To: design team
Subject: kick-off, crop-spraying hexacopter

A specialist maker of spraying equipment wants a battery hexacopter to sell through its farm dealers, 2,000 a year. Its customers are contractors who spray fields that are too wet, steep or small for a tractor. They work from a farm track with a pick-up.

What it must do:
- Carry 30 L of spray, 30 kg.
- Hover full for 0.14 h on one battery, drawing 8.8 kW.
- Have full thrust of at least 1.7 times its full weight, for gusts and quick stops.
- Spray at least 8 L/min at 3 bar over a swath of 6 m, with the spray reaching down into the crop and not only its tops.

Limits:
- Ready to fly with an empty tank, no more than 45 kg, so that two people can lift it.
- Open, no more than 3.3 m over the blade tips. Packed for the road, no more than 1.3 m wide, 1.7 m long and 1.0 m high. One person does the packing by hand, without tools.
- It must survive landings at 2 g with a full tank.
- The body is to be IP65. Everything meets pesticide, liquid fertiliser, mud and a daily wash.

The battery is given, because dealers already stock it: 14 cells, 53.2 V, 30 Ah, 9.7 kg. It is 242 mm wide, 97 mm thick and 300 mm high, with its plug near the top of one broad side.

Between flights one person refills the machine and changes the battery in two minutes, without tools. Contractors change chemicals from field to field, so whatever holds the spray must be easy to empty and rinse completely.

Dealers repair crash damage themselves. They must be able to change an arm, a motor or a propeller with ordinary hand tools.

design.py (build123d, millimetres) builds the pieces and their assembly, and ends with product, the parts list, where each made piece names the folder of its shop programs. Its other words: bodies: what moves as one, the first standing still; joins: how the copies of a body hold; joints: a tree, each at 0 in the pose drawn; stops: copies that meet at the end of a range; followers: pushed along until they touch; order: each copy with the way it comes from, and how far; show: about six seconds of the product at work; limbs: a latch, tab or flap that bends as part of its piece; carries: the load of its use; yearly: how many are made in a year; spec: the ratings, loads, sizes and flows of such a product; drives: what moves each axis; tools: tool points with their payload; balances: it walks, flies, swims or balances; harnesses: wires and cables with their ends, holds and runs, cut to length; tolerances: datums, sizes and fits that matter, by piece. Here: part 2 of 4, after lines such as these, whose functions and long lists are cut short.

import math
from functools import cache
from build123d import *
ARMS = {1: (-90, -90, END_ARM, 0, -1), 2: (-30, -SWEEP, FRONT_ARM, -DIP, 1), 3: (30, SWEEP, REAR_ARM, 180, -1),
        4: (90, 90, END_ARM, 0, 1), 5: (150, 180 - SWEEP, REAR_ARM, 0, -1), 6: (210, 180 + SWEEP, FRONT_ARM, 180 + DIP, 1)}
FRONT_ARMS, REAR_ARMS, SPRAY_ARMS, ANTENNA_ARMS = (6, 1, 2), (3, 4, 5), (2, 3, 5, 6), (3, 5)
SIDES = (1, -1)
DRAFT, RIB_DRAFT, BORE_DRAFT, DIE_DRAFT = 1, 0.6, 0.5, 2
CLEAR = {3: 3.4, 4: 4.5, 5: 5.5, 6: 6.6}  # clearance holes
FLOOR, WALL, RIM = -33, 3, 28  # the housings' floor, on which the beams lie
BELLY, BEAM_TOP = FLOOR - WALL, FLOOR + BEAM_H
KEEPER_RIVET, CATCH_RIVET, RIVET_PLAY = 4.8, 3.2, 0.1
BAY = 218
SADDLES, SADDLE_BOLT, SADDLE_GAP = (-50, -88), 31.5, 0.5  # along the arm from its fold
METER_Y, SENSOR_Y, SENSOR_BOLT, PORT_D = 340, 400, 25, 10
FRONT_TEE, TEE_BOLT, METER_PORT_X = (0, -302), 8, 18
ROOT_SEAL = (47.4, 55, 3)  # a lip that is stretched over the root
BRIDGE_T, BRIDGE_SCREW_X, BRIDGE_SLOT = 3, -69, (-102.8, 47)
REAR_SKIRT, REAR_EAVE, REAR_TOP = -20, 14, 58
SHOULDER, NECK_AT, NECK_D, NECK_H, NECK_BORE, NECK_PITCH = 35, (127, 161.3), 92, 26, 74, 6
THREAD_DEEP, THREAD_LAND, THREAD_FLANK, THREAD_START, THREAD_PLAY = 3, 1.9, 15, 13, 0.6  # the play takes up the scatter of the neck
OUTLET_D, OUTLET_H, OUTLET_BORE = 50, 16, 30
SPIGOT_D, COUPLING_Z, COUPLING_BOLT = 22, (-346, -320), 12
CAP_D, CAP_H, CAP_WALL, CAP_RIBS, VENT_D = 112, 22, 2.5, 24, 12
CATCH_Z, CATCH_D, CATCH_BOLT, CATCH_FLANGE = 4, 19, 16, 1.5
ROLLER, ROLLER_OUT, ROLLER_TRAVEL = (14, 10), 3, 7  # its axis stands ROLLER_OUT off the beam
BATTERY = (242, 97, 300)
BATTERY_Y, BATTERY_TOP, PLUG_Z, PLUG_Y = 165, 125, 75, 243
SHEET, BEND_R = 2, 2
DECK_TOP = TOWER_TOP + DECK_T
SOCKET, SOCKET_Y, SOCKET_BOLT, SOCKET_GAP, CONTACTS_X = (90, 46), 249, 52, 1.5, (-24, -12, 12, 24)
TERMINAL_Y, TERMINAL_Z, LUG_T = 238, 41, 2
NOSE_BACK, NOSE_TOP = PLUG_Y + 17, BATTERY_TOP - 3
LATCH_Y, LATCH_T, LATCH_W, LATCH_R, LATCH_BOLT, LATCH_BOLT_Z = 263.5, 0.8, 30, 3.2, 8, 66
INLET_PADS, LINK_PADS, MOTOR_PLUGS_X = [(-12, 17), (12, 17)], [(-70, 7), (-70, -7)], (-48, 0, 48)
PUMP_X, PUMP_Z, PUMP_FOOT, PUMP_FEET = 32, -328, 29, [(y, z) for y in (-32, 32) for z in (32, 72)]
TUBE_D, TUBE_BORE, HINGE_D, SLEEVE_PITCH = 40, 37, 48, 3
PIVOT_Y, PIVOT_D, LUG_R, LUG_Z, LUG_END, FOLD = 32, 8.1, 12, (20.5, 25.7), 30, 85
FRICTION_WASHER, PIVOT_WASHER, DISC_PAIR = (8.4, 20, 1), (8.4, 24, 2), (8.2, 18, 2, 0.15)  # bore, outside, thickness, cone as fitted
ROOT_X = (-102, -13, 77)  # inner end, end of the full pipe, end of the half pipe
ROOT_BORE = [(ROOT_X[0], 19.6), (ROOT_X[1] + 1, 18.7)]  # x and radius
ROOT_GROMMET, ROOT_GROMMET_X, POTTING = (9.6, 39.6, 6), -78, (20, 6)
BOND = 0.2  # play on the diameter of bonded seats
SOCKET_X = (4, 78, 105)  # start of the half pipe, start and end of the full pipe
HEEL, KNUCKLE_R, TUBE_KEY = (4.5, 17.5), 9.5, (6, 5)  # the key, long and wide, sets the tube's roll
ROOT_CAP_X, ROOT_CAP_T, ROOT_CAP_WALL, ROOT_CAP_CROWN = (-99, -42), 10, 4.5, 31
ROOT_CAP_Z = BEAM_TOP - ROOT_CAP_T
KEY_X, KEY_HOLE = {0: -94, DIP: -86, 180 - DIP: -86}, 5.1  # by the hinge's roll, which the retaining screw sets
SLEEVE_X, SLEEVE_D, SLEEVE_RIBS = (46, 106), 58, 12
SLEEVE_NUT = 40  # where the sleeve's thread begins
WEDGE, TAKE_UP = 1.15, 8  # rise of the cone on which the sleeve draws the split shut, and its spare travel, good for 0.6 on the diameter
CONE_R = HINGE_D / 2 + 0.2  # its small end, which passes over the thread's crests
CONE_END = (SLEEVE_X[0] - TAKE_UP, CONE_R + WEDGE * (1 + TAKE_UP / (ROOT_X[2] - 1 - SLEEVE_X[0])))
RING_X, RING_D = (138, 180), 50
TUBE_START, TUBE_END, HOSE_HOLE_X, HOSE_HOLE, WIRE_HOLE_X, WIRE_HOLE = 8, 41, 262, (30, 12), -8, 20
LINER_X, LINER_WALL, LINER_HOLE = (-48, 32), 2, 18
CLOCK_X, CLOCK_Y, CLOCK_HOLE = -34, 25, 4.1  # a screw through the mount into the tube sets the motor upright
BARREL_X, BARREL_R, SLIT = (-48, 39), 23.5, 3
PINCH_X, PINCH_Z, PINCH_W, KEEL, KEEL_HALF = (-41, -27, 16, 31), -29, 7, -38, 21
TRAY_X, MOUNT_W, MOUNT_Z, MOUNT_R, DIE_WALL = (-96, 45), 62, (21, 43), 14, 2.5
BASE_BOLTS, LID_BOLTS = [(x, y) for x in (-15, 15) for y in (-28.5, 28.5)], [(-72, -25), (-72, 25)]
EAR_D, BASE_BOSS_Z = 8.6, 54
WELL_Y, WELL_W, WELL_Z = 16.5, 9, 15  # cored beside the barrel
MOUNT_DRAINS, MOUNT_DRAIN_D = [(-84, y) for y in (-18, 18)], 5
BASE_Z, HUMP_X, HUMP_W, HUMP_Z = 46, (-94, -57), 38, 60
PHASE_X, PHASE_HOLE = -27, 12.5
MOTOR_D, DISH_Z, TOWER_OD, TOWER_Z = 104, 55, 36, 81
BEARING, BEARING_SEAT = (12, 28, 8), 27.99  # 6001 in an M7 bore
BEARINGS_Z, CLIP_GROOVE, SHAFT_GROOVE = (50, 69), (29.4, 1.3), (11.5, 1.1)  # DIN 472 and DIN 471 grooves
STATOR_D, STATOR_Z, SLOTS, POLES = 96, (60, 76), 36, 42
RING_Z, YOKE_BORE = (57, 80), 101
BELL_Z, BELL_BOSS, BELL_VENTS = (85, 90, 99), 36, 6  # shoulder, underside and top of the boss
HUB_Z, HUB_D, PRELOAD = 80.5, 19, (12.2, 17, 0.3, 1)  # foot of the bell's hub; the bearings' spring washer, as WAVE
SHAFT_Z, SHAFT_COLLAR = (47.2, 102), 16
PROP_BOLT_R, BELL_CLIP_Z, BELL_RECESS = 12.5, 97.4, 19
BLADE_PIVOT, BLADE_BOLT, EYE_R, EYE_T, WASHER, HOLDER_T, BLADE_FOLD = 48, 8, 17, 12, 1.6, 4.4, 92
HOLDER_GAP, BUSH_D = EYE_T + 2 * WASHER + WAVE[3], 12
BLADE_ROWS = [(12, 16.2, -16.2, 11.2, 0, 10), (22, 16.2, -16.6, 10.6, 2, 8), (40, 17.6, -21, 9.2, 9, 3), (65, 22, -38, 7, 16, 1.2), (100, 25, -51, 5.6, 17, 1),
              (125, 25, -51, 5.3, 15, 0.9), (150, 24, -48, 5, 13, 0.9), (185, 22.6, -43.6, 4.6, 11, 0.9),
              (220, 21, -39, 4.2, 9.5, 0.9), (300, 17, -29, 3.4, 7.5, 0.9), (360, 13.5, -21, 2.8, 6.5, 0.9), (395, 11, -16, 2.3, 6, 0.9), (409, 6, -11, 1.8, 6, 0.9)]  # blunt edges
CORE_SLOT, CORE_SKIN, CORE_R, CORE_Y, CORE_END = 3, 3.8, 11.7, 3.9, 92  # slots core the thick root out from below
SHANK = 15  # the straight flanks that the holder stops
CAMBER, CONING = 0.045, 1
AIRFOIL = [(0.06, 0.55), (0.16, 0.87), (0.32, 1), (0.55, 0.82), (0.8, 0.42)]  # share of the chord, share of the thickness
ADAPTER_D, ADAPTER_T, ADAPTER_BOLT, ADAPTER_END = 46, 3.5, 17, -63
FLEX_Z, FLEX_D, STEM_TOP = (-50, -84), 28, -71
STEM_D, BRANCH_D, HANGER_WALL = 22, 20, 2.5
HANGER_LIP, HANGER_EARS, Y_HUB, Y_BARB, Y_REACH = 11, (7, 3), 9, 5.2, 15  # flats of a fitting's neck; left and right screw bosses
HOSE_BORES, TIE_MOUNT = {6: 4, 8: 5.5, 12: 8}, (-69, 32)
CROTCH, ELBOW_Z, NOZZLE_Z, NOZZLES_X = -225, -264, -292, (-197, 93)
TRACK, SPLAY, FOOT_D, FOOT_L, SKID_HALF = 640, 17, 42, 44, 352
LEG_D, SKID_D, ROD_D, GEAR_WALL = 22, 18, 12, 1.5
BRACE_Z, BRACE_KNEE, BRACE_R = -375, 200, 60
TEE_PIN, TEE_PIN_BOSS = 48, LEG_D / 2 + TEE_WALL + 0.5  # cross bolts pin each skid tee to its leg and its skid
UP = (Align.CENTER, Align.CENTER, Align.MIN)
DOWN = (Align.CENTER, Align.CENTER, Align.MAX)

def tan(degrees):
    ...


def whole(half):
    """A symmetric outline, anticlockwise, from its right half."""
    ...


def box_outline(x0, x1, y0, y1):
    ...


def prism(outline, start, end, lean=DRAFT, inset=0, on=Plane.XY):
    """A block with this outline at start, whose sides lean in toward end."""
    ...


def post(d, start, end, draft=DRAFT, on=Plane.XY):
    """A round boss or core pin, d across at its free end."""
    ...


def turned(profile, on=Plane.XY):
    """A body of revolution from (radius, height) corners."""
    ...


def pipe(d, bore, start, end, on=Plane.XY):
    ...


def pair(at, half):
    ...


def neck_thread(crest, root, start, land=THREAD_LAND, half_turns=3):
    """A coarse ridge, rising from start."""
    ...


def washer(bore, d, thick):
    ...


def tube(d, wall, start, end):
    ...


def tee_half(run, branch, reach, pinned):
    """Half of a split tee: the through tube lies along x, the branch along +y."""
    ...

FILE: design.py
SKID_TEE, BRACE_TEE, ROD_TEE = (SKID_D, LEG_D, TEE_PIN + 9, True), (LEG_D, SKID_D, 42, False), (SKID_D, ROD_D, 32, False)


def make_skid_tee_half():
    return tee_half(*SKID_TEE)


def make_brace_tee_half():
    return tee_half(*BRACE_TEE)


def make_rod_tee_half():
    return tee_half(*ROD_TEE)


FOOT_END = 10  # rubber ahead of the tube's end


def make_foot():
    """z = 0 is the end of the skid."""
    with BuildPart() as foot:
        with Locations((0, 0, FOOT_END)):
            Cylinder(FOOT_D / 2, FOOT_L, align=DOWN)
        fillet(foot.edges().filter_by(GeomType.CIRCLE), 11)
        Cylinder(SKID_D / 2 - 0.3, FOOT_L, align=DOWN, mode=Mode.SUBTRACT)
    return foot.part


# Arms

KEY_HOLES = [Rot(-roll, 0, 0) * Pos(KEY_X[roll % 180], 0, HINGE_D / 2) for roll in sorted({arm[3] for arm in ARMS.values()})]


def make_arm_root(reamed=True):
    """The fixed half of a hinge: a spigot, two gusseted lugs and a half pipe that the sleeve wedges."""
    r, bore = HINGE_D / 2, (TUBE_D + BOND) / 2
    inner, mouth, end = ROOT_X
    with BuildPart(mode=Mode.PRIVATE) as anvil:  # the rib on which the socket's heel lands
        add(prism(box_outline(-LUG_Z[1] + 1, LUG_Z[1] - 1, mouth - 3.4, mouth + 0.5), 0, PIVOT_Y - HEEL[0] / 2, BORE_DRAFT, on=Plane.ZX))
        add(post(TUBE_D - 2, mouth - 9, mouth + 2, 0, Plane.YZ), mode=Mode.SUBTRACT)
    with BuildPart(mode=Mode.PRIVATE) as lugs:
        with BuildSketch() as lug:
            Polygon((mouth - 3.5, 0), (LUG_END, 0), (LUG_R - 3, PIVOT_Y + LUG_R), (mouth - 2.5, PIVOT_Y + LUG_R), align=None)
            fillet(lug.vertices().group_by(Axis.Y)[-1], LUG_R)
        extrude(amount=LUG_Z[1] + 1)
        add(prism(box_outline(*LUG_Z, -40, 40), 0, 50, BORE_DRAFT, -PIVOT_Y * tan(BORE_DRAFT), Plane.ZX), mode=Mode.INTERSECT)
        mirror(about=Plane.XY)
    with BuildPart() as root:
        with BuildSketch():
            Polygon(*ROOT_BORE, (TUBE_START - 2, bore), (end, bore), (end - 1, CONE_R), CONE_END, (TUBE_START - 2, CONE_END[1]),
                    (mouth + 1.5, r), (inner + 1, r), (inner, r - 1), align=None)
        revolve(axis=Axis.X)
        add(prism(box_outline(-40, 40, mouth + 0.5, end + 10), 0, 40, -BORE_DRAFT, on=Plane.ZX), mode=Mode.SUBTRACT)
        add(anvil.part)
        add(lugs.part)
        if reamed:
            with Locations((0, PIVOT_Y)):
                Hole(PIVOT_D / 2)
            with Locations(*KEY_HOLES):
                Cylinder(KEY_HOLE / 2, 8, align=DOWN, mode=Mode.SUBTRACT)
    return root.part


KNUCKLE = Pos(0, PIVOT_Y) * Rot(0, 0, 90 - FOLD)  # y runs along the heel


def make_arm_socket(reamed=True):
    """The moving half of a hinge, die cast: a braced knuckle, a half pipe and a threaded ring. The tube is bonded in against a shoulder, over a key."""
    r, bore = HINGE_D / 2, (TUBE_D + BOND) / 2
    start, ring, end = SOCKET_X
    high, (wall, heel), foot, skin = LUG_Z[0] - FRICTION_WASHER[2], HEEL, CONE_END[0], bore + DIE_WALL
    toe = PIVOT_Y + heel - 2.5
    with BuildPart() as socket:
        with BuildSketch():
            Polygon((start, bore - 3), (end, bore - 3), (end - 0.4, r - 1), (end - 1.4, r), (ROOT_X[2], r), (ROOT_X[2] - 1, CONE_R), CONE_END, (foot - 4, skin), (start + 0.5, skin), align=None)
        revolve(axis=Axis.X)
        with Locations((ring, 0, 0)):
            Box(80, 40, 60, align=(Align.MAX, Align.MAX, Align.CENTER), mode=Mode.SUBTRACT)
        with BuildSketch():  # room for the root's lugs
            Polygon((0, 0), (LUG_END + 3, 0), (LUG_END - 5, 12), (0, 12), align=None)
        extrude(amount=r + 5, both=True, mode=Mode.SUBTRACT)
        for side in SIDES:
            with Locations(KNUCKLE):
                add(post(2 * KNUCKLE_R, 0, side * high))
                add(prism(box_outline(-wall / 2, wall / 2, 0, heel), 0, side * (high - 1)))
            add(prism([(-1, PIVOT_Y + 1), (KNUCKLE_R + 2.5, PIVOT_Y + 1), (foot - 6, 13), (foot - 1, 13), (0.5, toe), (-1, toe)], 0, side * (high - 1.5)))  # strut behind the heel
            add(prism(box_outline(-KNUCKLE_R - 0.5, 0, PIVOT_Y - 2.5, PIVOT_Y + 2.5), 0, side * 5))  # flat for the gate
            add(prism(box_outline(start + 0.6, start + 0.6 + wall, 13, PIVOT_Y - 4), 0, side * (high - 1.5)))
        with BuildPart(mode=Mode.SUBTRACT):
            add(turned([(0, 0), (TUBE_BORE / 2 - 0.5, 0), (TUBE_BORE / 2 - 0.5, TUBE_START), (bore, TUBE_START), (bore, ring), (bore + 0.6, end), (0, end)], Plane.YZ))
            add(prism(box_outline(-TUBE_KEY[1] / 2, TUBE_KEY[1] / 2, TUBE_START - 1, TUBE_START + TUBE_KEY[0]), r, TUBE_BORE / 2, on=Plane.ZX), mode=Mode.SUBTRACT)
        with Locations((0, PIVOT_Y)):
            if reamed:
                Hole(PIVOT_D / 2)
            else:
                add([post(PIVOT_D - 1.3, side * high, 0, 1.4) for side in SIDES], mode=Mode.SUBTRACT)
    return socket.part


def make_lock_sleeve(threaded=True):
    """Along z, from its inner end: a cone over the split, then the thread M48 x 3."""
    r, length, waist = HINGE_D / 2, SLEEVE_X[1] - SLEEVE_X[0], ROOT_X[2] - 1 - SLEEVE_X[0]
    minor = r - 0.54 * SLEEVE_PITCH
    nut = [(r, SLEEVE_NUT + 0.1), (r, length)] if threaded else [(minor, SLEEVE_NUT + 1), (minor + 0.3, length)]
    with BuildPart() as sleeve:
        add(post(SLEEVE_D - 3.8, 0, length, 2.2))
        with PolarLocations(SLEEVE_D / 2 - 1.4, SLEEVE_RIBS):
            add(post(2.4, 0, length - 6, 1.5))
        add(turned([(0, 0), (CONE_R + WEDGE + 0.4, 0), (CONE_R + WEDGE * (1 - 1 / waist), 1), (CONE_R, waist), (r + 0.08, SLEEVE_NUT), *nut, (0, length)]), mode=Mode.SUBTRACT)
    return sleeve.part


def make_root_grommet():
    """Shuts the root's bore against water, and grips the arm's harness."""
    return washer(*ROOT_GROMMET)


def make_root_sealant():
    """Gunned on the grommet, through the braid and between the wires; drawn round the bundle."""
    return washer(ROOT_GROMMET[0], *POTTING)


def make_root_seal():
    return washer(*ROOT_SEAL)


def root_cap_section():
    with BuildSketch(mode=Mode.PRIVATE) as section:
        Circle(HINGE_D / 2 + ROOT_CAP_WALL)
        Rectangle(2 * SADDLE_BOLT + 11, BEAM_TOP, align=(Align.CENTER, Align.MIN))
        Rectangle(12, ROOT_CAP_CROWN, align=(Align.CENTER, Align.MIN))
        Circle(HINGE_D / 2, mode=Mode.SUBTRACT)
        with Locations((0, ROOT_CAP_Z)):
            Rectangle(99, 99, align=(Align.CENTER, Align.MAX), mode=Mode.SUBTRACT)
        fillet(section.vertices(), 0.8)
    return section.sketch


ROOT_CAP_HOLES = [(x, side * SADDLE_BOLT) for x in (*SADDLES, BRIDGE_SCREW_X) for side in SIDES]


def make_root_cap():
    with BuildPart() as cap:
        extrude(Plane.YZ.offset(ROOT_CAP_X[0]) * root_cap_section(), amount=ROOT_CAP_X[1] - ROOT_CAP_X[0], dir=(1, 0, 0))
        with Locations(*ROOT_CAP_HOLES, *[(x, 0) for x in set(KEY_X.values())]):
            Hole(5 / 2)  # M5
    return cap.part


def arm_tube(k):
    """The roll-wrapped carbon tube of arm k, in the drive unit's frame."""
    length, roll = ARMS[k][2], (ARMS[k][3] + 90) % 180 - 90
    with BuildPart() as arm:
        add(pipe(TUBE_D, TUBE_BORE, TUBE_START - length, TUBE_END, Plane.YZ))
        with Locations((WIRE_HOLE_X, 0)):
            Hole(WIRE_HOLE / 2)
        with Locations(Pos(CLOCK_X, 0, 0) * Rot(90, 0, 0)):
            Hole(CLOCK_HOLE / 2)
        with Locations(Pos(TUBE_START - length, 0, 0) * Rot(roll - 90, 0, 0)):  # for the socket's key
            Box(2 * TUBE_KEY[0] + 1, TUBE_KEY[1], TUBE_D, align=UP, mode=Mode.SUBTRACT)
        if k in SPRAY_ARMS:
            with BuildSketch(Plane.XZ):
                with Locations((HOSE_HOLE_X - length, 0)):
                    SlotOverall(*HOSE_HOLE)
            extrude(amount=-TUBE_D, mode=Mode.SUBTRACT)
    return arm.part


def make_hose_grommet():
    """As it lies on the tube's wall."""
    with BuildPart() as ring:
        for grow, d, bore in ((3, TUBE_D + 2, TUBE_D), (0, TUBE_D, TUBE_BORE), (1.4, TUBE_BORE, TUBE_BORE - 2)):
            with BuildPart() as layer:
                with BuildSketch(Plane.XZ):
                    SlotOverall(HOSE_HOLE[0] + grow, HOSE_HOLE[1] + grow)
                    SlotOverall(HOSE_HOLE[0] - 3, HOSE_HOLE[1] - 3, mode=Mode.SUBTRACT)
                extrude(amount=-TUBE_D)
                add(pipe(d, bore, -TUBE_D, TUBE_D, Plane.YZ.rotated((180, 0, 0))), mode=Mode.INTERSECT)
    return ring.part


def make_tube_liner():
    """Backs the tube under the motor's clamp, and keeps wires and hose off the cut carbon."""
    with BuildPart() as liner:
        add(pipe(TUBE_BORE - BOND, TUBE_BORE - BOND - 2 * LINER_WALL, *LINER_X, Plane.YZ))
        with Locations((WIRE_HOLE_X, 0)):
            Hole(LINER_HOLE / 2)
        with Locations(Pos(CLOCK_X, 0, 0) * Rot(90, 0, 0)):
            Hole(CLEAR[4] / 2)
    return liner.part


def make_stop_ring():
    return tube(RING_D, (RING_D - TUBE_D) / 2 - BOND, *RING_X)


# Drive unit

def rounded_block(x, width, start, end, radius, inset=0, draft=DIE_DRAFT):
    """A drafted block with round corners that has its full size at start."""
    with BuildPart(mode=Mode.PRIVATE) as block:
        with BuildSketch(Plane((sum(x) / 2, 0, start), x_dir=(1, 0, 0), z_dir=(0, 0, end - start))):
            RectangleRounded(x[1] - x[0] - 2 * inset, width - 2 * inset, radius - inset)
        extrude(amount=abs(end - start), taper=draft)
    return block.part


def barrel_core(side):
    """Half of the barrel's bore as it is cast."""
    return post(TUBE_D - 2.6, side * 130, WIRE_HOLE_X, 1.1, Plane.YZ)


def make_motor_mount(machined=True):
    """A slit barrel that pinches the tube, under a tray for the speed controller."""
    floor, top = MOUNT_Z
    with BuildPart(mode=Mode.PRIVATE) as barrel:
        with BuildSketch(Plane.YZ):
            Circle(BARREL_R)
            Polygon(*whole([(BARREL_R - 0.1, -2), (BARREL_R + 0.8, floor + 1)]), align=None)
            Polygon(*whole([(5, KEEL + 2), (5.6, -15)]), align=None)
        extrude(amount=60, both=True)
        add(prism(box_outline(*BARREL_X, -40, 40), top, KEEL, DRAFT, -0.7), mode=Mode.INTERSECT)
    with BuildPart(mode=Mode.PRIVATE) as wells:
        with Locations(*[(0, side * WELL_Y) for side in SIDES]):
            add(rounded_block((BARREL_X[0] + 3, BARREL_X[1] - 3), WELL_W, floor + 4, WELL_Z, 2, draft=3))
        add(post(2 * BARREL_R, *TRAY_X, 0, Plane.YZ), mode=Mode.SUBTRACT)
    with BuildPart(mode=Mode.PRIVATE) as bosses:
        with Locations(*[(x, y + math.copysign(4, y)) for x, y in BASE_BOLTS + LID_BOLTS]):
            add(rounded_block((-4, 4), 15, top, floor + 2, 3, draft=-DRAFT))
        add(rounded_block(TRAY_X, MOUNT_W, top, floor, MOUNT_R, 1), mode=Mode.INTERSECT)
    with BuildPart() as mount:
        add(rounded_block(TRAY_X, MOUNT_W, top, floor, MOUNT_R))
        add(barrel.part)
        with Locations(*BASE_BOLTS):
            add(post(EAR_D, top, floor))
        add(prism(box_outline(CLOCK_X - 4.2, CLOCK_X + 4.2, 15, CLOCK_Y + 0.1), -4.8, floor + 1, -DRAFT))
        add(rounded_block(TRAY_X, MOUNT_W, top, floor + 3, MOUNT_R, DIE_WALL), mode=Mode.SUBTRACT)
        add(wells.part, mode=Mode.SUBTRACT)
        add(bosses.part)
        for x in (*PINCH_X, 0):  # ears for the pinch screws; the middle one takes the hanger
            add(prism(box_outline(x - PINCH_W / 2, x + PINCH_W / 2, -KEEL_HALF, KEEL_HALF), KEEL, -5, -1.5))
        add(prism(box_outline(-60, 60, -SLIT / 2, SLIT / 2), -15, KEEL - 1, -DIE_DRAFT), mode=Mode.SUBTRACT)
        with Locations((WIRE_HOLE_X, 0)):
            add(post(WIRE_HOLE, floor + 4, 10, DIE_DRAFT), mode=Mode.SUBTRACT)
        with Locations(*MOUNT_DRAINS):  # they let out the water that passes the lid's seam
            add(post(MOUNT_DRAIN_D, floor + 4, floor, 3), mode=Mode.SUBTRACT)
        add(rounded_block((-20, 8), 15, KEEL - 1, -12, 5), mode=Mode.SUBTRACT)  # hose way
        if machined:
            add(post(TUBE_D, -55, 55, 0, Plane.YZ), mode=Mode.SUBTRACT)  # 40 mm arm tube
            with Locations(*[(x, y, floor) for x, y in BASE_BOLTS]):  # the motor is screwed on from below
                Cylinder(CLEAR[4] / 2, top - floor, align=UP, mode=Mode.SUBTRACT)
            with Locations((CLOCK_X, 0, 0)):
                add(turned([(0, 0), (2, 0), (2, CLOCK_Y), (4, CLOCK_Y), (4, 30), (0, 30)], Plane.ZX), mode=Mode.SUBTRACT)  # M4
            with Locations(*[(x, y, top) for x, y in LID_BOLTS]):
                Cylinder(4 / 2, 11, align=DOWN, mode=Mode.SUBTRACT)  # M4
                Cylinder(3.3 / 2, 14, align=DOWN, mode=Mode.SUBTRACT)
            with Locations((0, ADAPTER_BOLT, KEEL), (0, -ADAPTER_BOLT, KEEL)):
                Cylinder(3 / 2, 8, align=UP, mode=Mode.SUBTRACT)  # M3
                Cylinder(2.5 / 2, 10, align=UP, mode=Mode.SUBTRACT)
            with Locations(*[(x, 0, PINCH_Z) for x in PINCH_X]):
                add(turned([(0, -30), (2, -30), (2, 0), (CLEAR[4] / 2, 0), (CLEAR[4] / 2, KEEL_HALF - 1), (4, KEEL_HALF - 1), (4, 30), (0, 30)], Plane.ZX), mode=Mode.SUBTRACT)
        else:
            add([barrel_core(side) for side in SIDES], mode=Mode.SUBTRACT)
    return mount.part


def make_controller_lid():
    """Shuts the mount's tray. The controller sheds its heat into the mount, and these fins add to the mount's surface."""
    seat = MOUNT_Z[1]
    with BuildPart() as lid:
        add(rounded_block(TRAY_X, MOUNT_W, seat, BASE_Z, MOUNT_R))
        with Locations(*BASE_BOLTS):
            add(post(EAR_D + 0.6, seat, BASE_Z, DIE_DRAFT))
        add(rounded_block(HUMP_X, HUMP_W, BASE_Z, HUMP_Z - 6, 8, draft=6))
        for y in range(-12, 13, 6):
            add(prism(box_outline(HUMP_X[0] + 4, HUMP_X[1] - 4, y - 1.2, y + 1.2), HUMP_Z - 7, HUMP_Z, 3))
        add(rounded_block(HUMP_X, HUMP_W, seat, HUMP_Z - 6 - DIE_WALL, 8, DIE_WALL, 6), mode=Mode.SUBTRACT)
        with Locations(*BASE_BOLTS, *LID_BOLTS):
            add(post(CLEAR[4], BASE_Z, seat, 3), mode=Mode.SUBTRACT)
        with Locations((PHASE_X, 0)):
            add(post(PHASE_HOLE, BASE_Z, seat, 3), mode=Mode.SUBTRACT)
    return lid.part


BASE_T, BASE_FOOT_R, BASE_LIP, BASE_VENT = 3, 37, 23, (43, 6, 10)  # vents: circle radius, size, count


def make_motor_base(machined=True):
    """A drained dish with the tower that carries the bearings and the stator."""
    floor, r = BASE_Z + BASE_T, MOTOR_D / 2 - 1
    seat, clip = BEARING_SEAT / 2, BEARINGS_Z[1] + BEARING[2]
    dish = [(BASE_FOOT_R, BASE_Z), (r, DISH_Z - 2.5), (r - 0.2, DISH_Z), (r - 2, DISH_Z), (BASE_FOOT_R - 1, floor), (TOWER_OD / 2 + 1.6, floor)]
    if machined:
        tower = [(TOWER_OD / 2 + 1.2, STATOR_Z[0]), (TOWER_OD / 2, STATOR_Z[0]), (TOWER_OD / 2, TOWER_Z - 0.5), (TOWER_OD / 2 - 0.5, TOWER_Z), (seat + 0.5, TOWER_Z), (seat, TOWER_Z - 0.5),
                 (seat, clip + CLIP_GROOVE[1]), (CLIP_GROOVE[0] / 2, clip + CLIP_GROOVE[1]), (CLIP_GROOVE[0] / 2, clip), (seat, clip),
                 (seat, BEARINGS_Z[0]), (BASE_LIP / 2, BEARINGS_Z[0])]
    else:
        tower = [(TOWER_OD / 2 + 0.4, TOWER_Z), (seat - 0.3, TOWER_Z), (seat - 1.3, BEARINGS_Z[0] + 0.5), (BASE_LIP / 2, BEARINGS_Z[0] + 0.5)]
    with BuildPart() as base:
        with BuildSketch(Plane.XZ):
            Polygon(*dish, *tower, (BASE_LIP / 2 - 0.3, BASE_Z), align=None)
        revolve(axis=Axis.Z)
        add(prism(box_outline(r - 1.5, r, -6, 6), DISH_Z - 2.5, DISH_Z, 1.5))  # flat for the gate
        with Locations(*BASE_BOLTS):
            add(post(EAR_D - 0.6, floor - 1, BASE_BOSS_Z, 3))
            add(post(4, BASE_BOSS_Z, BASE_Z, 0) if machined else post(2.5, BASE_BOSS_Z, BASE_Z, 2.5), mode=Mode.SUBTRACT)  # M4
        with Locations((PHASE_X, 0)):
            add(post(PHASE_HOLE, floor + 1, BASE_Z, 3), mode=Mode.SUBTRACT)
        with PolarLocations(BASE_VENT[0], BASE_VENT[2], 18):
            add(post(BASE_VENT[1], DISH_Z, BASE_Z, 3), mode=Mode.SUBTRACT)
    return base.part


PROP_BOLTS = [tuple(Vector(PROP_BOLT_R, 0).rotate(Axis.Z, 45 + 90 * n))[:2] for n in range(4)]
BELL_SPIGOT = (YOKE_BORE - 0.04, 3)  # bonded into the magnet ring


def make_bell(machined=True):
    """The rotor's vented top, between the magnet ring and the shaft."""
    r, boss, hub = MOTOR_D / 2, BELL_BOSS / 2, HUB_D / 2
    shoulder, under, top = BELL_Z
    seat, spigot = RING_Z[1], BELL_SPIGOT[0] / 2
    stock = 0 if machined else 0.5
    with BuildPart() as bell:
        with BuildSketch(Plane.XZ):
            Polygon((BEARING[0] / 2 - stock / 2, HUB_Z - stock), (hub, HUB_Z - stock), (hub + 0.5, under + 3), (boss - 2.5, under + 3), (boss - 1.5, under + 1.5),
                    (spigot - 2.5, shoulder - 2.2), (spigot - 2, seat - BELL_SPIGOT[1]),
                    (spigot + stock / 2, seat - BELL_SPIGOT[1]), (spigot + stock, seat - stock), (r, seat - stock), (r - 0.2, shoulder - 1.5), (r - 2, shoulder),
                    (boss + 1, under + 3.5), (boss, top + stock), (BEARING[0] / 2 - 2 * stock, top + stock), align=None)
        revolve(axis=Axis.Z)
        with BuildSketch(Plane.XY.offset(seat)) as vents:
            with PolarLocations(0, BELL_VENTS):
                Polygon((23, -7), (43, -17), (43, 17), (23, 7), align=None)
            fillet(vents.vertices(), 4)
        extrude(amount=top - seat, taper=3, mode=Mode.SUBTRACT)
        if machined:
            with Locations(*[(x, y, top) for x, y in PROP_BOLTS]):
                Hole(4 / 2)  # M4
            add(post(BELL_RECESS, top, BELL_CLIP_Z, 0), mode=Mode.SUBTRACT)  # for the circlip that takes the lift
    return bell.part


SHAFT_SEAT, SHAFT_PRESS = BEARING[0] - 0.02, BEARING[0] + 0.02  # it slides into the bearings by hand, with a demountable retaining compound
COLLAR_Z = BEARINGS_Z[1] + BEARING[2] + PRELOAD[3]


def make_motor_shaft():
    low, high = SHAFT_Z
    r, collar, groove = SHAFT_SEAT / 2, COLLAR_Z, BEARINGS_Z[0]
    with BuildPart() as shaft:
        with BuildSketch(Plane.XZ):
            Polygon((0, low), (r - 0.5, low), (r, low + 0.5), (r, groove - SHAFT_GROOVE[1]), (SHAFT_GROOVE[0] / 2, groove - SHAFT_GROOVE[1]), (SHAFT_GROOVE[0] / 2, groove), (r, groove),
                    (r, collar), (SHAFT_COLLAR / 2, collar), (SHAFT_COLLAR / 2, HUB_Z), (SHAFT_PRESS / 2, HUB_Z),
                    (SHAFT_PRESS / 2, BELL_CLIP_Z), (SHAFT_GROOVE[0] / 2, BELL_CLIP_Z), (SHAFT_GROOVE[0] / 2, BELL_CLIP_Z + SHAFT_GROOVE[1]), (SHAFT_PRESS / 2, BELL_CLIP_Z + SHAFT_GROOVE[1]),
                    (SHAFT_PRESS / 2, high - 0.5), (SHAFT_PRESS / 2 - 0.5, high), (0, high), align=None)
        revolve(axis=Axis.Z)
    return shaft.part


SPACER = (BEARING[1] - 0.2, 24, BEARINGS_Z[1] - BEARINGS_Z[0] - BEARING[2])


def make_bearing_spacer():
    return washer(SPACER[1], SPACER[0], SPACER[2])


# Propeller

HOLDER_STOP = BLADE_PIVOT - EYE_R - 0.5


def make_blade_holder(machined=True):
    """Two of these, face to face, hold the blades; the ends of the raised frame stop them when folded."""
    top = HOLDER_T + HOLDER_GAP / 2
    with BuildPart() as holder:
        with BuildSketch() as plan:
            Polygon(*whole([(12, -19), (BLADE_PIVOT + 13, -12.5), (BLADE_PIVOT + 13, 12.5), (12, 19)]), align=None)
            fillet(plan.vertices(), 12)
        extrude(amount=HOLDER_T, taper=3)
        add(rounded_block((-HOLDER_STOP, HOLDER_STOP), 29, HOLDER_T, top, 2))
        add(rounded_block((-HOLDER_STOP, HOLDER_STOP), 29, top, HOLDER_T, 5, 3, 4), mode=Mode.SUBTRACT)
        add(post(BEARING[0] + 0.1, top, 0, 3), mode=Mode.SUBTRACT)  # pilot on the shaft
        with Locations(*PROP_BOLTS):
            add(post(9.5, HOLDER_T, top, 3))
            add(post(CLEAR[4] - 0.1, top, 0, 3), mode=Mode.SUBTRACT)
        if machined:
            with Locations((BLADE_PIVOT, 0), (-BLADE_PIVOT, 0)):
                Hole(BLADE_BOLT / 2 + 0.02)
    return holder.part


def blade_skin(row, hand, side):
    """Points of a section's upper (1) or lower (-1) face, or of its mean line (0)."""
    x, lead, trail, thick, angle, land = row
    arch = CAMBER * (lead - trail) * min(1, (x - BLADE_ROWS[0][0]) / 50) ** 2
    rise = (x - BLADE_ROWS[0][0]) * tan(CONING)
    return [(hand * (y := lead + (trail - lead) * c), rise + y * tan(angle) + t * arch + side * (land + t * (thick - land)) / 2) for c, t in [(0, 0), *AIRFOIL, (1, 0)]]


@cache
def blade_form(hand):
    """Along +x from its pivot. hand: 1 turns anticlockwise seen from above, -1 clockwise."""
    with BuildPart(mode=Mode.PRIVATE) as eye:
        with BuildSketch():
            Circle(EYE_R)
            split(bisect_by=Plane.YZ, keep=Keep.BOTTOM)
            Rectangle(SHANK, 2 * EYE_R, align=(Align.MIN, Align.CENTER))
        extrude(amount=EYE_T / 2, taper=DRAFT)
        mirror(about=Plane.XY)
    with BuildPart(mode=Mode.PRIVATE) as wing:
        for row in BLADE_ROWS:
            x, upper, lower = row[0], blade_skin(row, hand, 1), blade_skin(row, hand, -1)
            with BuildSketch(Plane.YZ.offset(x)):
                with BuildLine():
                    Spline(*upper)
                    Line(upper[-1], lower[-1])
                    Spline(*reversed(lower))
                    Line(lower[0], upper[0])
                make_face()
        loft()
        add(eye.part)
    return wing.part


def blade_slot(hand, plan, y):
    """A core blade on this plan. Its straight crests leave a skin under the upper face at y."""
    stations = [0, *[row[0] for row in BLADE_ROWS if SHANK < row[0] < CORE_END], CORE_END + 1]
    crest = [(x, blade_form(hand).find_intersection_points(Axis((x, y, 2 * EYE_T), (0, 0, -1)))[0][0].Z - CORE_SKIN) for x in stations]
    with BuildPart(mode=Mode.PRIVATE) as slot:
        extrude(Pos(0, 0, -EYE_T) * plan, amount=2 * EYE_T, dir=(0, 0, 1), taper=RIB_DRAFT)
        with BuildSketch(Plane.XZ):
            Polygon((-EYE_R, -2 * EYE_T), (CORE_END + 1, -2 * EYE_T), *reversed(crest), (-EYE_R, crest[0][1]), align=None)
        extrude(amount=EYE_R, both=True, mode=Mode.INTERSECT)
    return slot.part


def blade_coring(hand):
    """Slots along the pull, so that the walls between them run round the eye like straps."""
    slots, near, far = [], CORE_Y - CORE_SLOT / 2, CORE_Y + CORE_SLOT / 2
    for side in SIDES:
        with BuildSketch(mode=Mode.PRIVATE) as outer:
            with Locations((CORE_END, 0)):
                SlotCenterToCenter(2 * CORE_END, 2 * CORE_R + CORE_SLOT)
                SlotCenterToCenter(2 * CORE_END, 2 * CORE_R - CORE_SLOT, mode=Mode.SUBTRACT)
            Polygon(*box_outline(-EYE_R, CORE_END, side * CORE_SKIN / 2, side * EYE_R), align=None, mode=Mode.INTERSECT)
        with BuildSketch(mode=Mode.PRIVATE) as inner:
            Polygon(*[(x, side * y) for x, y in [(12, near), (CORE_END, near), (CORE_END, far), (14, far), (7.5, 7), (6.5, 5.5), (9.2, 2)]][::side], align=None)
        slots += [blade_slot(hand, outer.sketch.face(), side * CORE_R), blade_slot(hand, inner.sketch.face(), side * CORE_Y)]
    return slots


def blade(hand, reamed=True):
    with BuildPart() as wing:
        add(blade_form(hand))
        add(blade_coring(hand), mode=Mode.SUBTRACT)
        if reamed:
            Hole(BUSH_D / 2)
        else:
            add([post(BUSH_D - 0.8, side * EYE_T / 2, 0) for side in SIDES], mode=Mode.SUBTRACT)
    return wing.part


def make_propeller_blade_ccw():
    return blade(1)


def make_propeller_blade_cw():
    return blade(-1)

# Nozzle hanger

def make_hanger_adapter():
    under, r = KEEL - ADAPTER_T, STEM_D / 2
    with BuildPart() as adapter:
        with BuildSketch(Plane.XZ):
            Polygon((ADAPTER_D / 2, KEEL), (ADAPTER_D / 2 - 0.1, under), (r + 2.4, under), (r + 2, FLEX_Z[0]), (r + 0.3, FLEX_Z[0]), (r + 0.15, ADAPTER_END + 1), (r - 0.6, ADAPTER_END),
                    (r - HANGER_WALL, ADAPTER_END), (r - 0.5, KEEL), align=None)
        revolve(axis=Axis.Z)
        with Locations((0, ADAPTER_BOLT, KEEL), (0, -ADAPTER_BOLT, KEEL)):
            Hole(CLEAR[3] / 2)
    return adapter.part


def make_flexible_root():
    return tube(FLEX_D, (FLEX_D - STEM_D) / 2, FLEX_Z[1], FLEX_Z[0])


def hanger_form(inset):
    """The inverted Y, or with an inset the room inside it."""
    inner, outer = NOZZLES_X
    with BuildPart(mode=Mode.PRIVATE) as form:
        with BuildLine(Plane.XZ) as path:
            FilletPolyline((inner, NOZZLE_Z + inset), (inner, ELBOW_Z), (0, CROTCH), (outer, ELBOW_Z), (outer, NOZZLE_Z + inset), radius=12)
        with BuildSketch(Plane((inner, 0, NOZZLE_Z + inset), x_dir=(1, 0, 0), z_dir=(0, 0, 1))):
            Circle(BRANCH_D / 2 - inset)
        sweep(path=path.wire())
        with BuildSketch(Plane.XZ) as stem:
            r = STEM_D / 2 + 0.1 - inset
            Polygon((0, CROTCH - 14 + inset), (r + 3, CROTCH - 14 + inset), (r + 3, CROTCH + 8), (r, CROTCH + 24), (r, STEM_TOP - inset), (0, STEM_TOP - inset), align=None)
            fillet(stem.vertices().group_by(Axis.Y)[0].sort_by(Axis.X)[-1], 12 - inset)
        revolve(axis=Axis.Z)
    return form.part


BRANCHES = [Vector(x, 0, ELBOW_Z - CROTCH) for x in NOZZLES_X]
HANGER_BOLTS = [Vector(0, 0, CROTCH) + branch.normalized() * along + branch.normalized().rotate(Axis.Y, -math.copysign(90, branch.X)) * (BRANCH_D / 2 + 3)
                for branch in BRANCHES for along in (20, branch.length - 12)]
FORK_WAYS = [Vector(0, 0, 1), *[branch.normalized() for branch in BRANCHES]]
HANGER_MOUTHS = [(0, 0, STEM_TOP), *[(x, 0, NOZZLE_Z) for x in NOZZLES_X]]


def hexagon_neck(start, end):
    with BuildPart(mode=Mode.PRIVATE) as flats:
        with BuildSketch(Plane.XY.offset(start)):
            RegularPolygon(HANGER_LIP / 2, 6, major_radius=False)
        extrude(amount=end - start)
    return flats.part


def hanger_half(side):
    """The halves are screwed together round the hoses, and grip the necks of the union and the nozzles."""
    with BuildPart(mode=Mode.PRIVATE) as cradle:  # for the hose fork
        with Locations((0, 0, CROTCH)):
            add(post(Y_HUB + 4, side * STEM_D, 0, DRAFT, Plane.ZX))
            add(post(Y_HUB + 0.4, 0, side * STEM_D, DRAFT, Plane.ZX), mode=Mode.SUBTRACT)
            add([post(Y_BARB, 0, Y_HUB, 0, Plane((0, 0, 0), z_dir=out)) for out in FORK_WAYS], mode=Mode.SUBTRACT)
        add(hanger_form(1), mode=Mode.INTERSECT)
    with BuildPart() as half:
        add(hanger_form(0))
        with Locations(*HANGER_BOLTS):
            add(post(8, 0, side * HANGER_EARS[side < 0], DRAFT, Plane.ZX))
            add(post(2.4 if side > 0 else 3.1, side * HANGER_EARS[side < 0], 0, BORE_DRAFT, Plane.ZX), mode=Mode.SUBTRACT)
        add(hanger_form(HANGER_WALL), mode=Mode.SUBTRACT)
        with Locations(*HANGER_MOUTHS):
            add(hexagon_neck(-HANGER_WALL - 1, HANGER_WALL + 1), mode=Mode.SUBTRACT)
        split(bisect_by=Plane.ZX, keep=Keep.TOP if side > 0 else Keep.BOTTOM)
        add(cradle.part)
    return half.part


def make_hanger_left():
    return hanger_half(1)


def make_hanger_right():
    return hanger_half(-1)


# Standard parts

SCREW_HEADS = {"ISO4762": {3: (5.5, 3, 2.5), 4: (7, 4, 3), 5: (8.5, 5, 4), 6: (10, 6, 5), 8: (13, 8, 6)}, "ISO7380": {3: (5.7, 1.65, 2), 4: (7.6, 2.2, 2.5), 5: (9.5, 2.75, 3)}, "TAPPING": {2.9: (5.5, 2.4, 2)}}
LOCK_NUTS = {3: (5.5, 2.4, 4), 4: (7, 3.2, 5), 5: (8, 4.7, 6.2), 6: (10, 5.2, 7), 8: (13, 6.8, 9.2)}  # across flats, hexagon's height, whole height


def screw(standard, d, length):
    head, high, key = SCREW_HEADS[standard][d]
    with BuildPart() as bolt:
        with BuildSketch(Plane.XZ) as section:
            Polygon((0, -length), (0.38 * d, -length), (d / 2, 0.12 * d - length), (d / 2, 0), (head / 2, 0), (head / 2, high), (0, high), align=None)
            fillet(section.vertices().group_by(Axis.Y)[-1].sort_by(Axis.X)[-1], high * (0.1 if standard == "ISO4762" else 0.85))
        revolve(axis=Axis.Z)
        with BuildSketch(Plane.XY.offset(high)):
            RegularPolygon(key / 2, 6, major_radius=False)
        extrude(amount=-0.55 * high, mode=Mode.SUBTRACT)
    return bolt.part


def lock_nut(d):
    flats, hexagon, high = LOCK_NUTS[d]
    with BuildPart() as nut:
        with BuildSketch():
            RegularPolygon(flats / 2, 6, major_radius=False)
        extrude(amount=hexagon)
        Cylinder(0.46 * flats, high, align=UP)
        Hole(d / 2)
    return nut.part


def standoff(length):
    """Hexagonal, with an M4 stud below and an M4 hole above."""
    with BuildPart() as pillar:
        with BuildSketch():
            RegularPolygon(4, 6, major_radius=False)
        extrude(amount=length)
        Cylinder(2, 9, align=DOWN)
        add(post(4, length, length - 12, 0), mode=Mode.SUBTRACT)
    return pillar.part


def make_cover_knob():
    with BuildPart() as knob:
        add(turned([(0, -10), (2, -10), (2, 0), (4, 0), (4, 6), (8, 6), (8, 9), (7.5, 9.5), (0, 9.5)]))
        with Locations((0, 0, 8)):
            with PolarLocations(8.3, 16):
                Cylinder(0.8, 5, mode=Mode.SUBTRACT)
    return knob.part


def make_blade_bolt():
    """ISO 7379, 8 x 25."""
    grip = 2 * HOLDER_T + HOLDER_GAP
    with BuildPart() as bolt:
        add(turned([(0, -11), (2.4, -11), (3, -10.4), (3, -2.6), (2.3, -2.6), (2.3, 0), (3.8, 0), (4, 0.2), (4, grip), (6.5, grip), (6.5, grip + 5), (6, grip + 5.5), (0, grip + 5.5)]))
        with BuildSketch(Plane.XY.offset(grip + 5.5)):
            RegularPolygon(2, 6, major_radius=False)
        extrude(amount=-3.3, mode=Mode.SUBTRACT)
    return bolt.part


def blind_rivet(d, grip):
    """As set, with its head on z = 0."""
    with BuildPart() as rivet:
        add(turned([(0, 0.4 * d), (0.6 * d, 0.33 * d), (d, 0.14 * d), (d, 0), (d / 2, 0), (d / 2, -grip), (0.72 * d, -grip), (0.72 * d, -grip - d / 2), (0.4 * d, -grip - d), (0, -grip - d)]))
    return rivet.part


def make_disc_springs():
    """Two nested, as they sit; the rim bears on z = 0."""
    bore, d, thick, cone = DISC_PAIR
    with BuildPart() as stack:
        add(turned([(d / 2, 0), (d / 2, thick), (bore / 2, thick + cone), (bore / 2, cone)]))
    return stack.part


EXTERNAL_CIRCLIP_T = 1  # ring thickness
EXTERNAL_CIRCLIP_LUG = 3.3  # height of the lugs, across the ring
EXTERNAL_CIRCLIP_B = 1.8  # ring's width opposite the gap
EXTERNAL_CIRCLIP_HOLE = 1.7  # plier holes
EXTERNAL_CIRCLIP_WIDE = 3.4  # width of a lug, along the ring
EXTERNAL_CIRCLIP_GROOVE = 11.5  # groove diameter
EXTERNAL_CIRCLIP_GAP = 3.3  # gap between the lugs, fitted


def make_external_circlip_ring():
    inner = EXTERNAL_CIRCLIP_GROOVE / 2  # it sits on the groove's floor
    across = EXTERNAL_CIRCLIP_GAP / 2 + EXTERNAL_CIRCLIP_WIDE / 2  # from the middle to a plier hole
    with BuildPart() as ring:
        with BuildSketch() as flat:
            with Locations((0, 0.2 * EXTERNAL_CIRCLIP_B)):
                Circle(inner + 0.8 * EXTERNAL_CIRCLIP_B)  # off centre: the ring thins towards its lugs
            with Locations((-across, -0.6 * inner), (across, -0.6 * inner)):
                Rectangle(EXTERNAL_CIRCLIP_WIDE, inner + EXTERNAL_CIRCLIP_LUG, align=(Align.CENTER, Align.MAX))
            Circle(inner + EXTERNAL_CIRCLIP_LUG, mode=Mode.INTERSECT)
            Circle(inner, mode=Mode.SUBTRACT)
            Rectangle(EXTERNAL_CIRCLIP_GAP, inner + 2 * EXTERNAL_CIRCLIP_LUG, align=(Align.CENTER, Align.MAX), mode=Mode.SUBTRACT)
            fillet(flat.vertices(), 0.15 * EXTERNAL_CIRCLIP_B)
            down = math.sqrt((inner + EXTERNAL_CIRCLIP_LUG - EXTERNAL_CIRCLIP_HOLE) ** 2 - across**2)
            with Locations((-across, -down), (across, -down)):
                Circle(EXTERNAL_CIRCLIP_HOLE / 2, mode=Mode.SUBTRACT)  # for the pliers
        extrude(amount=EXTERNAL_CIRCLIP_T)
    return ring.part


INTERNAL_CIRCLIP_T = 1.2  # ring thickness
INTERNAL_CIRCLIP_LUG = 4.8  # height of the lugs, across the ring
INTERNAL_CIRCLIP_B = 2.9  # ring's width opposite the gap
INTERNAL_CIRCLIP_HOLE = 2  # plier holes
INTERNAL_CIRCLIP_GROOVE = 29.4  # groove diameter
INTERNAL_CIRCLIP_GAP = 5.4  # gap between the lugs, fitted


def make_internal_circlip_ring():
    outer = INTERNAL_CIRCLIP_GROOVE / 2  # it presses on the groove's floor
    reach, across = outer - INTERNAL_CIRCLIP_LUG + INTERNAL_CIRCLIP_HOLE, INTERNAL_CIRCLIP_GAP / 2 + INTERNAL_CIRCLIP_HOLE  # a plier hole from the middle of the ring, and of the gap
    turn = math.asin(across / reach)
    with BuildPart() as ring:
        with BuildSketch() as flat:
            Circle(outer + INTERNAL_CIRCLIP_B)
            with Locations((0, -0.2 * INTERNAL_CIRCLIP_B)):
                Circle(outer - 0.8 * INTERNAL_CIRCLIP_B, mode=Mode.SUBTRACT)  # off centre: the ring thins towards its lugs
            with Locations(Location((0, 0, 0), (0, 0, math.degrees(turn)))):
                with Locations((-INTERNAL_CIRCLIP_GAP / 4, -outer)):
                    Rectangle(2 * INTERNAL_CIRCLIP_HOLE + INTERNAL_CIRCLIP_GAP / 2, 2 * INTERNAL_CIRCLIP_LUG)
            mirror(about=Plane.YZ)
            Circle(outer, mode=Mode.INTERSECT)
            Rectangle(INTERNAL_CIRCLIP_GAP, 2 * outer, align=(Align.CENTER, Align.MAX), mode=Mode.SUBTRACT)
            fillet(flat.vertices(), 0.2 * INTERNAL_CIRCLIP_B)
            with Locations(*[(side * across, -reach * math.cos(turn)) for side in (-1, 1)]):
                Circle(INTERNAL_CIRCLIP_HOLE / 2, mode=Mode.SUBTRACT)  # for the pliers
        extrude(amount=INTERNAL_CIRCLIP_T)
    return ring.part


def grommet(bore, hole=PORT_D, flange=14, panel=WALL):
    with BuildPart() as ring:
        add(turned([(bore / 2, -1.5), (flange / 2, -1.5), (flange / 2, 0), (hole / 2, 0), (hole / 2, panel),
                    (hole / 2 + 0.7, panel), (hole / 2 - 0.3, panel + 1.5), (bore / 2, panel + 1.5)]))
    return ring.part


def wave_washer(bore, d, strip, high):
    """Bowed, as it sits."""
    with BuildPart() as spring:
        with BuildSketch(Plane.XZ):
            with BuildLine():
                lower, upper = (ThreePointArc((-d / 2, z), (0, z + high - strip), (d / 2, z)) for z in (0, strip))
                add([lower, upper, Line(lower @ 0, upper @ 0), Line(lower @ 1, upper @ 1)])
            make_face()
        extrude(amount=d, both=True)
        add(pipe(d - 0.02, bore, -1, 2), mode=Mode.INTERSECT)
    return spring.part


# Bought units

def make_stator():
    low, high = STATOR_Z
    with BuildPart() as stator:
        with BuildSketch(Plane.XY.offset(low)):
            Circle(36)
            with PolarLocations(41, SLOTS):
                Rectangle(12, 3)
            with PolarLocations(STATOR_D / 2 - 0.5, SLOTS):
                Rectangle(2, 6.6)
            Circle(STATOR_D / 2, mode=Mode.INTERSECT)
            Circle(TOWER_OD / 2 + 0.02, mode=Mode.SUBTRACT)
            with PolarLocations(-PHASE_X, 6, 180):  # the phase leads and cooling air pass here
                Circle(7, mode=Mode.SUBTRACT)
        extrude(amount=high - low)
        with Locations((0, 0, (low + high) / 2)):
            with PolarLocations(41.2, SLOTS):  # windings
                Box(9.5, 5.8, high - low + 4)
    return stator.part


def make_magnet_ring():
    with BuildPart() as ring:
        add(pipe(MOTOR_D, YOKE_BORE, *RING_Z))
        with Locations((0, 0, sum(STATOR_Z) / 2)):
            with PolarLocations(STATOR_D / 2 + 1.7, POLES):
                Box(2.6, 6, STATOR_Z[1] - STATOR_Z[0])
    return ring.part


def case(length, width, high, corner=4):
    """A small sealed case standing on z = 0."""
    with BuildPart(mode=Mode.PRIVATE) as box:
        with BuildSketch():
            RectangleRounded(length, width, corner)
        extrude(amount=high)
        chamfer(box.edges().group_by(Axis.Z)[-1 if high > 0 else 0], min(corner / 3, 2))
    return box.part


LAMP_SOCKET = (TUBE_END - 8, 0, 0)


def make_arm_lamp():
    with BuildPart() as lamp:
        add(turned([(0, TUBE_END - 8), ((TUBE_BORE - BOND) / 2, TUBE_END - 8), ((TUBE_BORE - BOND) / 2, TUBE_END),
                    (19, TUBE_END), (19, 50), (23, 52), (23, 61), (19, 66), (15, 66), (15, 65), (12, 68), (0, 69)], Plane.YZ))
        with BuildSketch(Plane.YZ.offset(52.5)):
            with Locations((0, -22)):
                SlotOverall(28, 14, rotation=90)
        extrude(amount=8)
        with Locations(LAMP_SOCKET):
            Box(*PLUG_ROOM["JST PH 2"], align=(Align.MIN, Align.CENTER, Align.CENTER), mode=Mode.SUBTRACT)
    return lamp.part


NOZZLE_TOP, UNION_Z = 5, (-26, 3)


def make_nozzle():
    """z = 0 is the hanger's end, and the hose plugs into the top; the drip valve points to +x."""
    plug = BRANCH_D / 2 - HANGER_WALL - BOND / 2
    with BuildPart() as nozzle:
        add(turned([(0, NOZZLE_TOP), (plug, NOZZLE_TOP), (plug, HANGER_WALL + 0.1), (4, HANGER_WALL + 0.1), (4, 0), (9, 0),
                    (9, -32), (7.5, -34), (7.5, -39), (12, -42), (14, -48), (14, -55), (11.5, -61), (6, -63), (4.5, -67), (0, -67)]))
        add(hexagon_neck(0, NOZZLE_TOP))
        with Locations((0, 0, -19)):
            add(turned([(0, 0), (8, 0), (8, 11), (13, 13), (15, 17), (15, 26), (12, 29), (7.5, 30), (7.5, 41), (5, 44), (0, 44)], Plane.YZ))
        add(turned([(0, NOZZLE_TOP), (2, NOZZLE_TOP), (2, -60), (0.7, -64), (0.7, -67), (0, -67)]), mode=Mode.SUBTRACT)
    return nozzle.part


def make_hose_cartridge():
    """A push-in union in the hanger's top."""
    r, neck, (low, high) = STEM_D / 2 - HANGER_WALL - BOND, HANGER_LIP / 2 - 0.3, UNION_Z
    with BuildPart() as fitting:
        add(turned([(2, low), (neck, low), (neck, -6), (r, -6), (r, -HANGER_WALL - 0.1), (neck, -HANGER_WALL - 0.1), (neck, 0), (r, 0), (r, 1.5), (5.5, 1.5), (5.5, high), (2, high)]))
        add(hexagon_neck(-HANGER_WALL - 1, 1))
        Hole(2)
    return fitting.part


def make_hose_fork():
    with BuildPart() as fork:
        add(post(Y_HUB, -Y_HUB / 2, Y_HUB / 2, 0, Plane.ZX))
        add([post(Y_BARB, 3.2, Y_REACH, 0, Plane((0, 0, 0), z_dir=out)) for out in FORK_WAYS])
        add(post(5.6, -2.5, 2.5, 0, Plane.ZX), mode=Mode.SUBTRACT)
        add([post(3.6, 2, Y_REACH, 0, Plane((0, 0, 0), z_dir=out)) for out in FORK_WAYS], mode=Mode.SUBTRACT)
    return fork.part


ANTENNA_D, ANTENNA_H = 24, 42


def make_antenna():
    with BuildPart() as aerial:
        Cylinder(ANTENNA_D / 2, ANTENNA_H, align=UP)
        fillet(aerial.edges().group_by(Axis.Z)[-1], 3)
        Cylinder(4, 12, align=UP, mode=Mode.SUBTRACT)  # M8
    return aerial.part


def floor_plug(outside):
    """A unit that snaps into a port in a housing's floor from below, with this profile outside."""
    r = PORT_D / 2
    with BuildPart() as plug:
        add(turned([*outside, (7, 0), (r, 0), (r, WALL), (r + 0.7, WALL), (r - 0.3, WALL + 1.5), (outside[0][0], WALL + 1.5)]))
    return plug.part


def make_radio_aerial():
    return floor_plug([(0, -60), (3, -60), (4, -58), (5, -8), (7, -4)])


def make_drain_valve():
    return floor_plug([(1.5, -3), (5, -3), (7, -1.5)])


def make_battery():
    w, t, h = BATTERY
    with BuildPart() as pack:
        with Locations((0, BATTERY_Y, BATTERY_TOP - h)):
            add(case(w, t, h, 9))
        chamfer(pack.edges().group_by(Axis.Z)[0], 4)
        with BuildSketch(Plane.XY.offset(PLUG_Z)) as nose:
            Polygon(*whole([(78, BATTERY_Y), (78, BAY + 12), (50, NOSE_BACK)]), align=None)
            fillet(nose.vertices(), 5)
        extrude(amount=NOSE_TOP - PLUG_Z)
        with Locations(*[(x, PLUG_Y, PLUG_Z) for x in CONTACTS_X]):
            Box(2, 18, 16, align=UP, mode=Mode.SUBTRACT)  # sprung, floating contacts
        with BuildSketch(Plane.XZ.offset(-BATTERY_Y - 5)):  # handle
            with Locations((0, BATTERY_TOP + 4)):
                RectangleRounded(150, 52, 14)
                RectangleRounded(126, 32, 6, mode=Mode.SUBTRACT)
        extrude(amount=10, both=True)
        with Locations((0, BATTERY_Y - 30, BATTERY_TOP)):  # charge gauge
            add(case(56, 20, 1.5, 3))
        with Locations(*[(side * w / 2, BATTERY_Y, BATTERY_TOP - z) for side in (1, -1) for z in (22, 120, 150, 180, 210)]):
            Box(4, 50, 10, mode=Mode.SUBTRACT)
    return pack.part


TERMINALS = [Pos(x, TERMINAL_Y, TERMINAL_Z) * Rot(-90, 0, 0) for x, _ in reversed(INLET_PADS)]
LATCH_BOLTS = [Pos(side * LATCH_BOLT, LATCH_Y, LATCH_BOLT_Z) * Rot(-90, 0, 0) for side in SIDES]


def make_battery_socket():
    """On the rear deck. Its two screw terminals lie in bays that open aft, under the cover."""
    top = PLUG_Z - SOCKET_GAP
    with BuildPart() as socket:
        with Locations((0, SOCKET_Y, DECK_TOP)):
            add(case(*SOCKET, top - DECK_TOP, 5))
        with Locations((0, PLUG_Y, DECK_TOP)):
            add(case(2 * SOCKET_BOLT + 12, 28, 3, 3))
        with Locations((0, LATCH_Y, REAR_TOP)):
            Box(SOCKET[0], 20, 20, align=(Align.CENTER, Align.MIN, Align.MIN), mode=Mode.SUBTRACT)
        with Locations(*[(x, TERMINAL_Y, DECK_TOP) for x, _ in INLET_PADS]):
            Box(21, SOCKET[1], TERMINAL_Z + 10 - DECK_TOP, align=(Align.CENTER, Align.MIN, Align.MIN), mode=Mode.SUBTRACT)
        with Locations(*[(x, PLUG_Y, top) for x in CONTACTS_X]):
            Box(2, 16, 15, align=UP)
        with Locations(*pair((0, PLUG_Y), SOCKET_BOLT)):
            Hole(CLEAR[4] / 2)
        for places, d in ((TERMINALS, 6), (LATCH_BOLTS, 4)):
            with Locations(*places):
                Cylinder(d / 2, 10, align=DOWN, mode=Mode.SUBTRACT)
    return socket.part


def make_cap_vent():
    with BuildPart() as vent:
        add(turned([(4.8, -4), (VENT_D / 2 - 0.3, -4), (VENT_D / 2 + 0.4, -0.3), (VENT_D / 2, 0), (VENT_D / 2, CAP_WALL), (9, CAP_WALL), (8, CAP_WALL + 3),
                    (1, CAP_WALL + 3), (1, CAP_WALL), (4.8, CAP_WALL)]))
    return vent.part


def make_strainer():
    """A mesh basket that hangs by its rim in the filler neck; z = 0 is the neck's mouth."""
    r = NECK_BORE / 2
    with BuildPart() as basket:
        add(turned([(0, -60), (r - 10, -60), (r - 0.6, -7), (r - 0.3, 0), (r + 1.3, 0), (r + 1.3, 1), (r - 1.3, 1), (r - 1.6, -7),
                    (r - 10.8, -59.2), (0, -59.2)]))
    return basket.part


OUTLET_PORT = (14, 30, COUPLING_Z[0] + 9)  # x, reach and height of the two suction ports


def make_tank_outlet():
    """Screws on the tank's bottom neck, whose mouth is z = 0; z points down. Its valve shuts when the spigot leaves the coupling."""
    r, bore = SPIGOT_D / 2, OUTLET_D / 2 + THREAD_PLAY
    with BuildPart() as outlet:  # strainer, valve, gasket and O-ring are not drawn
        add(turned([(7, 20), (r - 1.5, 20), (r, 17), (r, 4), (bore + 2, 4), (bore + 4, 2), (bore + 4, 1 - OUTLET_H), (bore, 1 - OUTLET_H), (bore, 0), (7, 0)]))
        under = THREAD_LAND + (THREAD_DEEP - THREAD_PLAY - 0.1) * tan(THREAD_FLANK)
        add(neck_thread(bore - THREAD_DEEP, bore + 0.4, -THREAD_START - under)[1:])
        with PolarLocations(bore + 5.5, 12):
            Cylinder(3, 2 * OUTLET_H, mode=Mode.SUBTRACT)
    return outlet.part


def make_tank_coupling():
    """Stands on the tie rod, under the tank's outlet."""
    (low, high), r = COUPLING_Z, SPIGOT_D / 2 + 0.1
    with BuildPart() as coupling:
        add(turned([(0, low), (23, low), (25, low + 2), (25, high), (0, high)]))
        with Locations((0, 0, low)):
            Box(ROD_D - 2, 2 * COUPLING_BOLT + 10, low - BRACE_Z - 2, align=DOWN)
        with Locations((0, 0, BRACE_Z)):
            add(post(ROD_D, -30, 30, 0, Plane.ZX), mode=Mode.SUBTRACT)
        with Locations(*[(0, side * COUPLING_BOLT, BRACE_Z) for side in SIDES]):
            Cylinder(3 / 2, ROD_D / 2 + 10, align=UP, mode=Mode.SUBTRACT)
        with Locations(*[(side * OUTLET_PORT[0], 0, OUTLET_PORT[2]) for side in SIDES]):
            add(post(17, 0, OUTLET_PORT[1], 0, Plane.ZX))
            add(post(HOSE_BORES[12], 0, OUTLET_PORT[1], 0, Plane.ZX), mode=Mode.SUBTRACT)
        add(turned([(0, low + 3), (16, low + 3), (16, low + 11), (r, low + 11), (r, high - 4), (r + 4, high), (0, high)]), mode=Mode.SUBTRACT)
    return coupling.part


def make_tank_catch():
    """Let into a beam's inner wall, which is z = 0; z points to the tank and y along the beam."""
    with BuildPart() as catch:
        add(case(21, 2 * CATCH_BOLT + 10, CATCH_FLANGE, 2))
        Cylinder(CATCH_D / 2 - 0.1, 22, align=DOWN)
        Box(ROLLER[0] + 0.2, ROLLER[1] + 0.2, 2 * (ROLLER[0] / 2 + ROLLER_TRAVEL + ROLLER_OUT), mode=Mode.SUBTRACT)
        with Locations((0, CATCH_BOLT), (0, -CATCH_BOLT)):
            Hole((CATCH_RIVET + RIVET_PLAY) / 2)
    return catch.part


def make_catch_roller():
    with BuildPart() as roller:  # drawn in one with its sprung slider
        with BuildSketch(Plane.XZ):
            with Locations((0, ROLLER_OUT)):
                Circle(ROLLER[0] / 2)
                Rectangle(ROLLER[0], ROLLER[0] / 2 + 2 * ROLLER_OUT, align=(Align.CENTER, Align.MAX))
        extrude(amount=ROLLER[1] / 2, both=True)
    return roller.part


PUMP_PORT, PUMP_TOP = 40, 106


def make_pump():
    """Head down; z = 0 is the line of its two push-in ports. Its inlet faces -y, and its feet -x."""
    foot = SHEET / 2 - PUMP_FOOT
    with BuildPart() as pump:
        with Locations((0, 0, 48)):
            add(case(50, 52, -62, 12))
        add(post(44, 48, PUMP_TOP, 0))
        add(post(18, -PUMP_PORT, PUMP_PORT, 0, Plane.ZX))
        with BuildSketch(Plane.YZ.offset(foot)):
            with Locations((0, 52)):
                RectangleRounded(76, 52, 6)
            with Locations(*PUMP_FEET):
                Circle(CLEAR[3] / 2, mode=Mode.SUBTRACT)
        extrude(amount=4)
        add(post(HOSE_BORES[12], -PUMP_PORT, PUMP_PORT, 0, Plane.ZX), mode=Mode.SUBTRACT)
        add(turned([(0, 22), (3.02, 22), (3.02, 28), (14, 28), (14, 42), (3.02, 42), (3.02, 56), (18, 56), (18, 90), (3.02, 90), (3.02, PUMP_TOP), (0, PUMP_TOP)]), mode=Mode.SUBTRACT)
    return pump.part


def make_pump_rotor():
    with BuildPart() as rotor:
        add(turned([(0, 22.05), (3, 22.05), (3, 57), (17.5, 57), (17.5, 89.9), (3, 89.9), (3, PUMP_TOP), (0, PUMP_TOP)]))
        with Locations((1.5, 0, 35)):  # eccentric
            Cylinder(9.5, 7)
    return rotor.part


def belly_unit(length, width, high):
    """A case that hangs under a housing by two M3 screws, with its lead going up through the floor."""
    with BuildPart(mode=Mode.PRIVATE) as unit:
        add(case(length, width, -high, 6))
        Cylinder(PORT_D / 2 - 0.1, WALL + 2, align=UP)
        with Locations(*pair((0, 0), SENSOR_BOLT)):  # its own face gasket rings the lead and both screws
            Cylinder(3 / 2, 7, align=DOWN, mode=Mode.SUBTRACT)
    return unit.part


METER, METER_PORT_Z, METER_LOW_PORT = (64, 40, 30), -9, -22


def make_flow_meter():
    with BuildPart() as meter:
        add(belly_unit(*METER))
        with Locations((METER_PORT_X, 0, METER_PORT_Z), (-METER_PORT_X, 0, METER_LOW_PORT)):
            add(post(HOSE_BORES[8], 3, -METER[1], 0, Plane.ZX), mode=Mode.SUBTRACT)
            add(post(HOSE_BORES[12], 0, -METER[2], 0), mode=Mode.SUBTRACT)
        with Locations((METER_PORT_X, -METER[1] / 2, METER_PORT_Z)):
            add(post(8, 0, TEE_STEM, 0, Plane.ZX), mode=Mode.SUBTRACT)
    return meter.part


def make_camera():
    with BuildPart() as camera:
        add(belly_unit(60, 30, 30))
        with Locations(Pos(0, 0, -13) * Rot(110, 0, 0)):
            add(turned([(0, 0), (9, 0), (9, 26), (7, 26), (6, 24.5), (0, 25.5)]))
    return camera.part


def make_status_lamp():
    with BuildPart() as lamp:
        add(turned([(0, -10), (12, -9), (16, -5), (16, 0), (PORT_D / 2 - 0.1, 0), (PORT_D / 2 - 0.1, WALL + 2), (0, WALL + 2)]))
    return lamp.part


TEE_REACH, TEE_STEM = 20, 15
REAR_TEE = (METER_PORT_X, METER_Y - METER[1] / 2 - TEE_REACH)
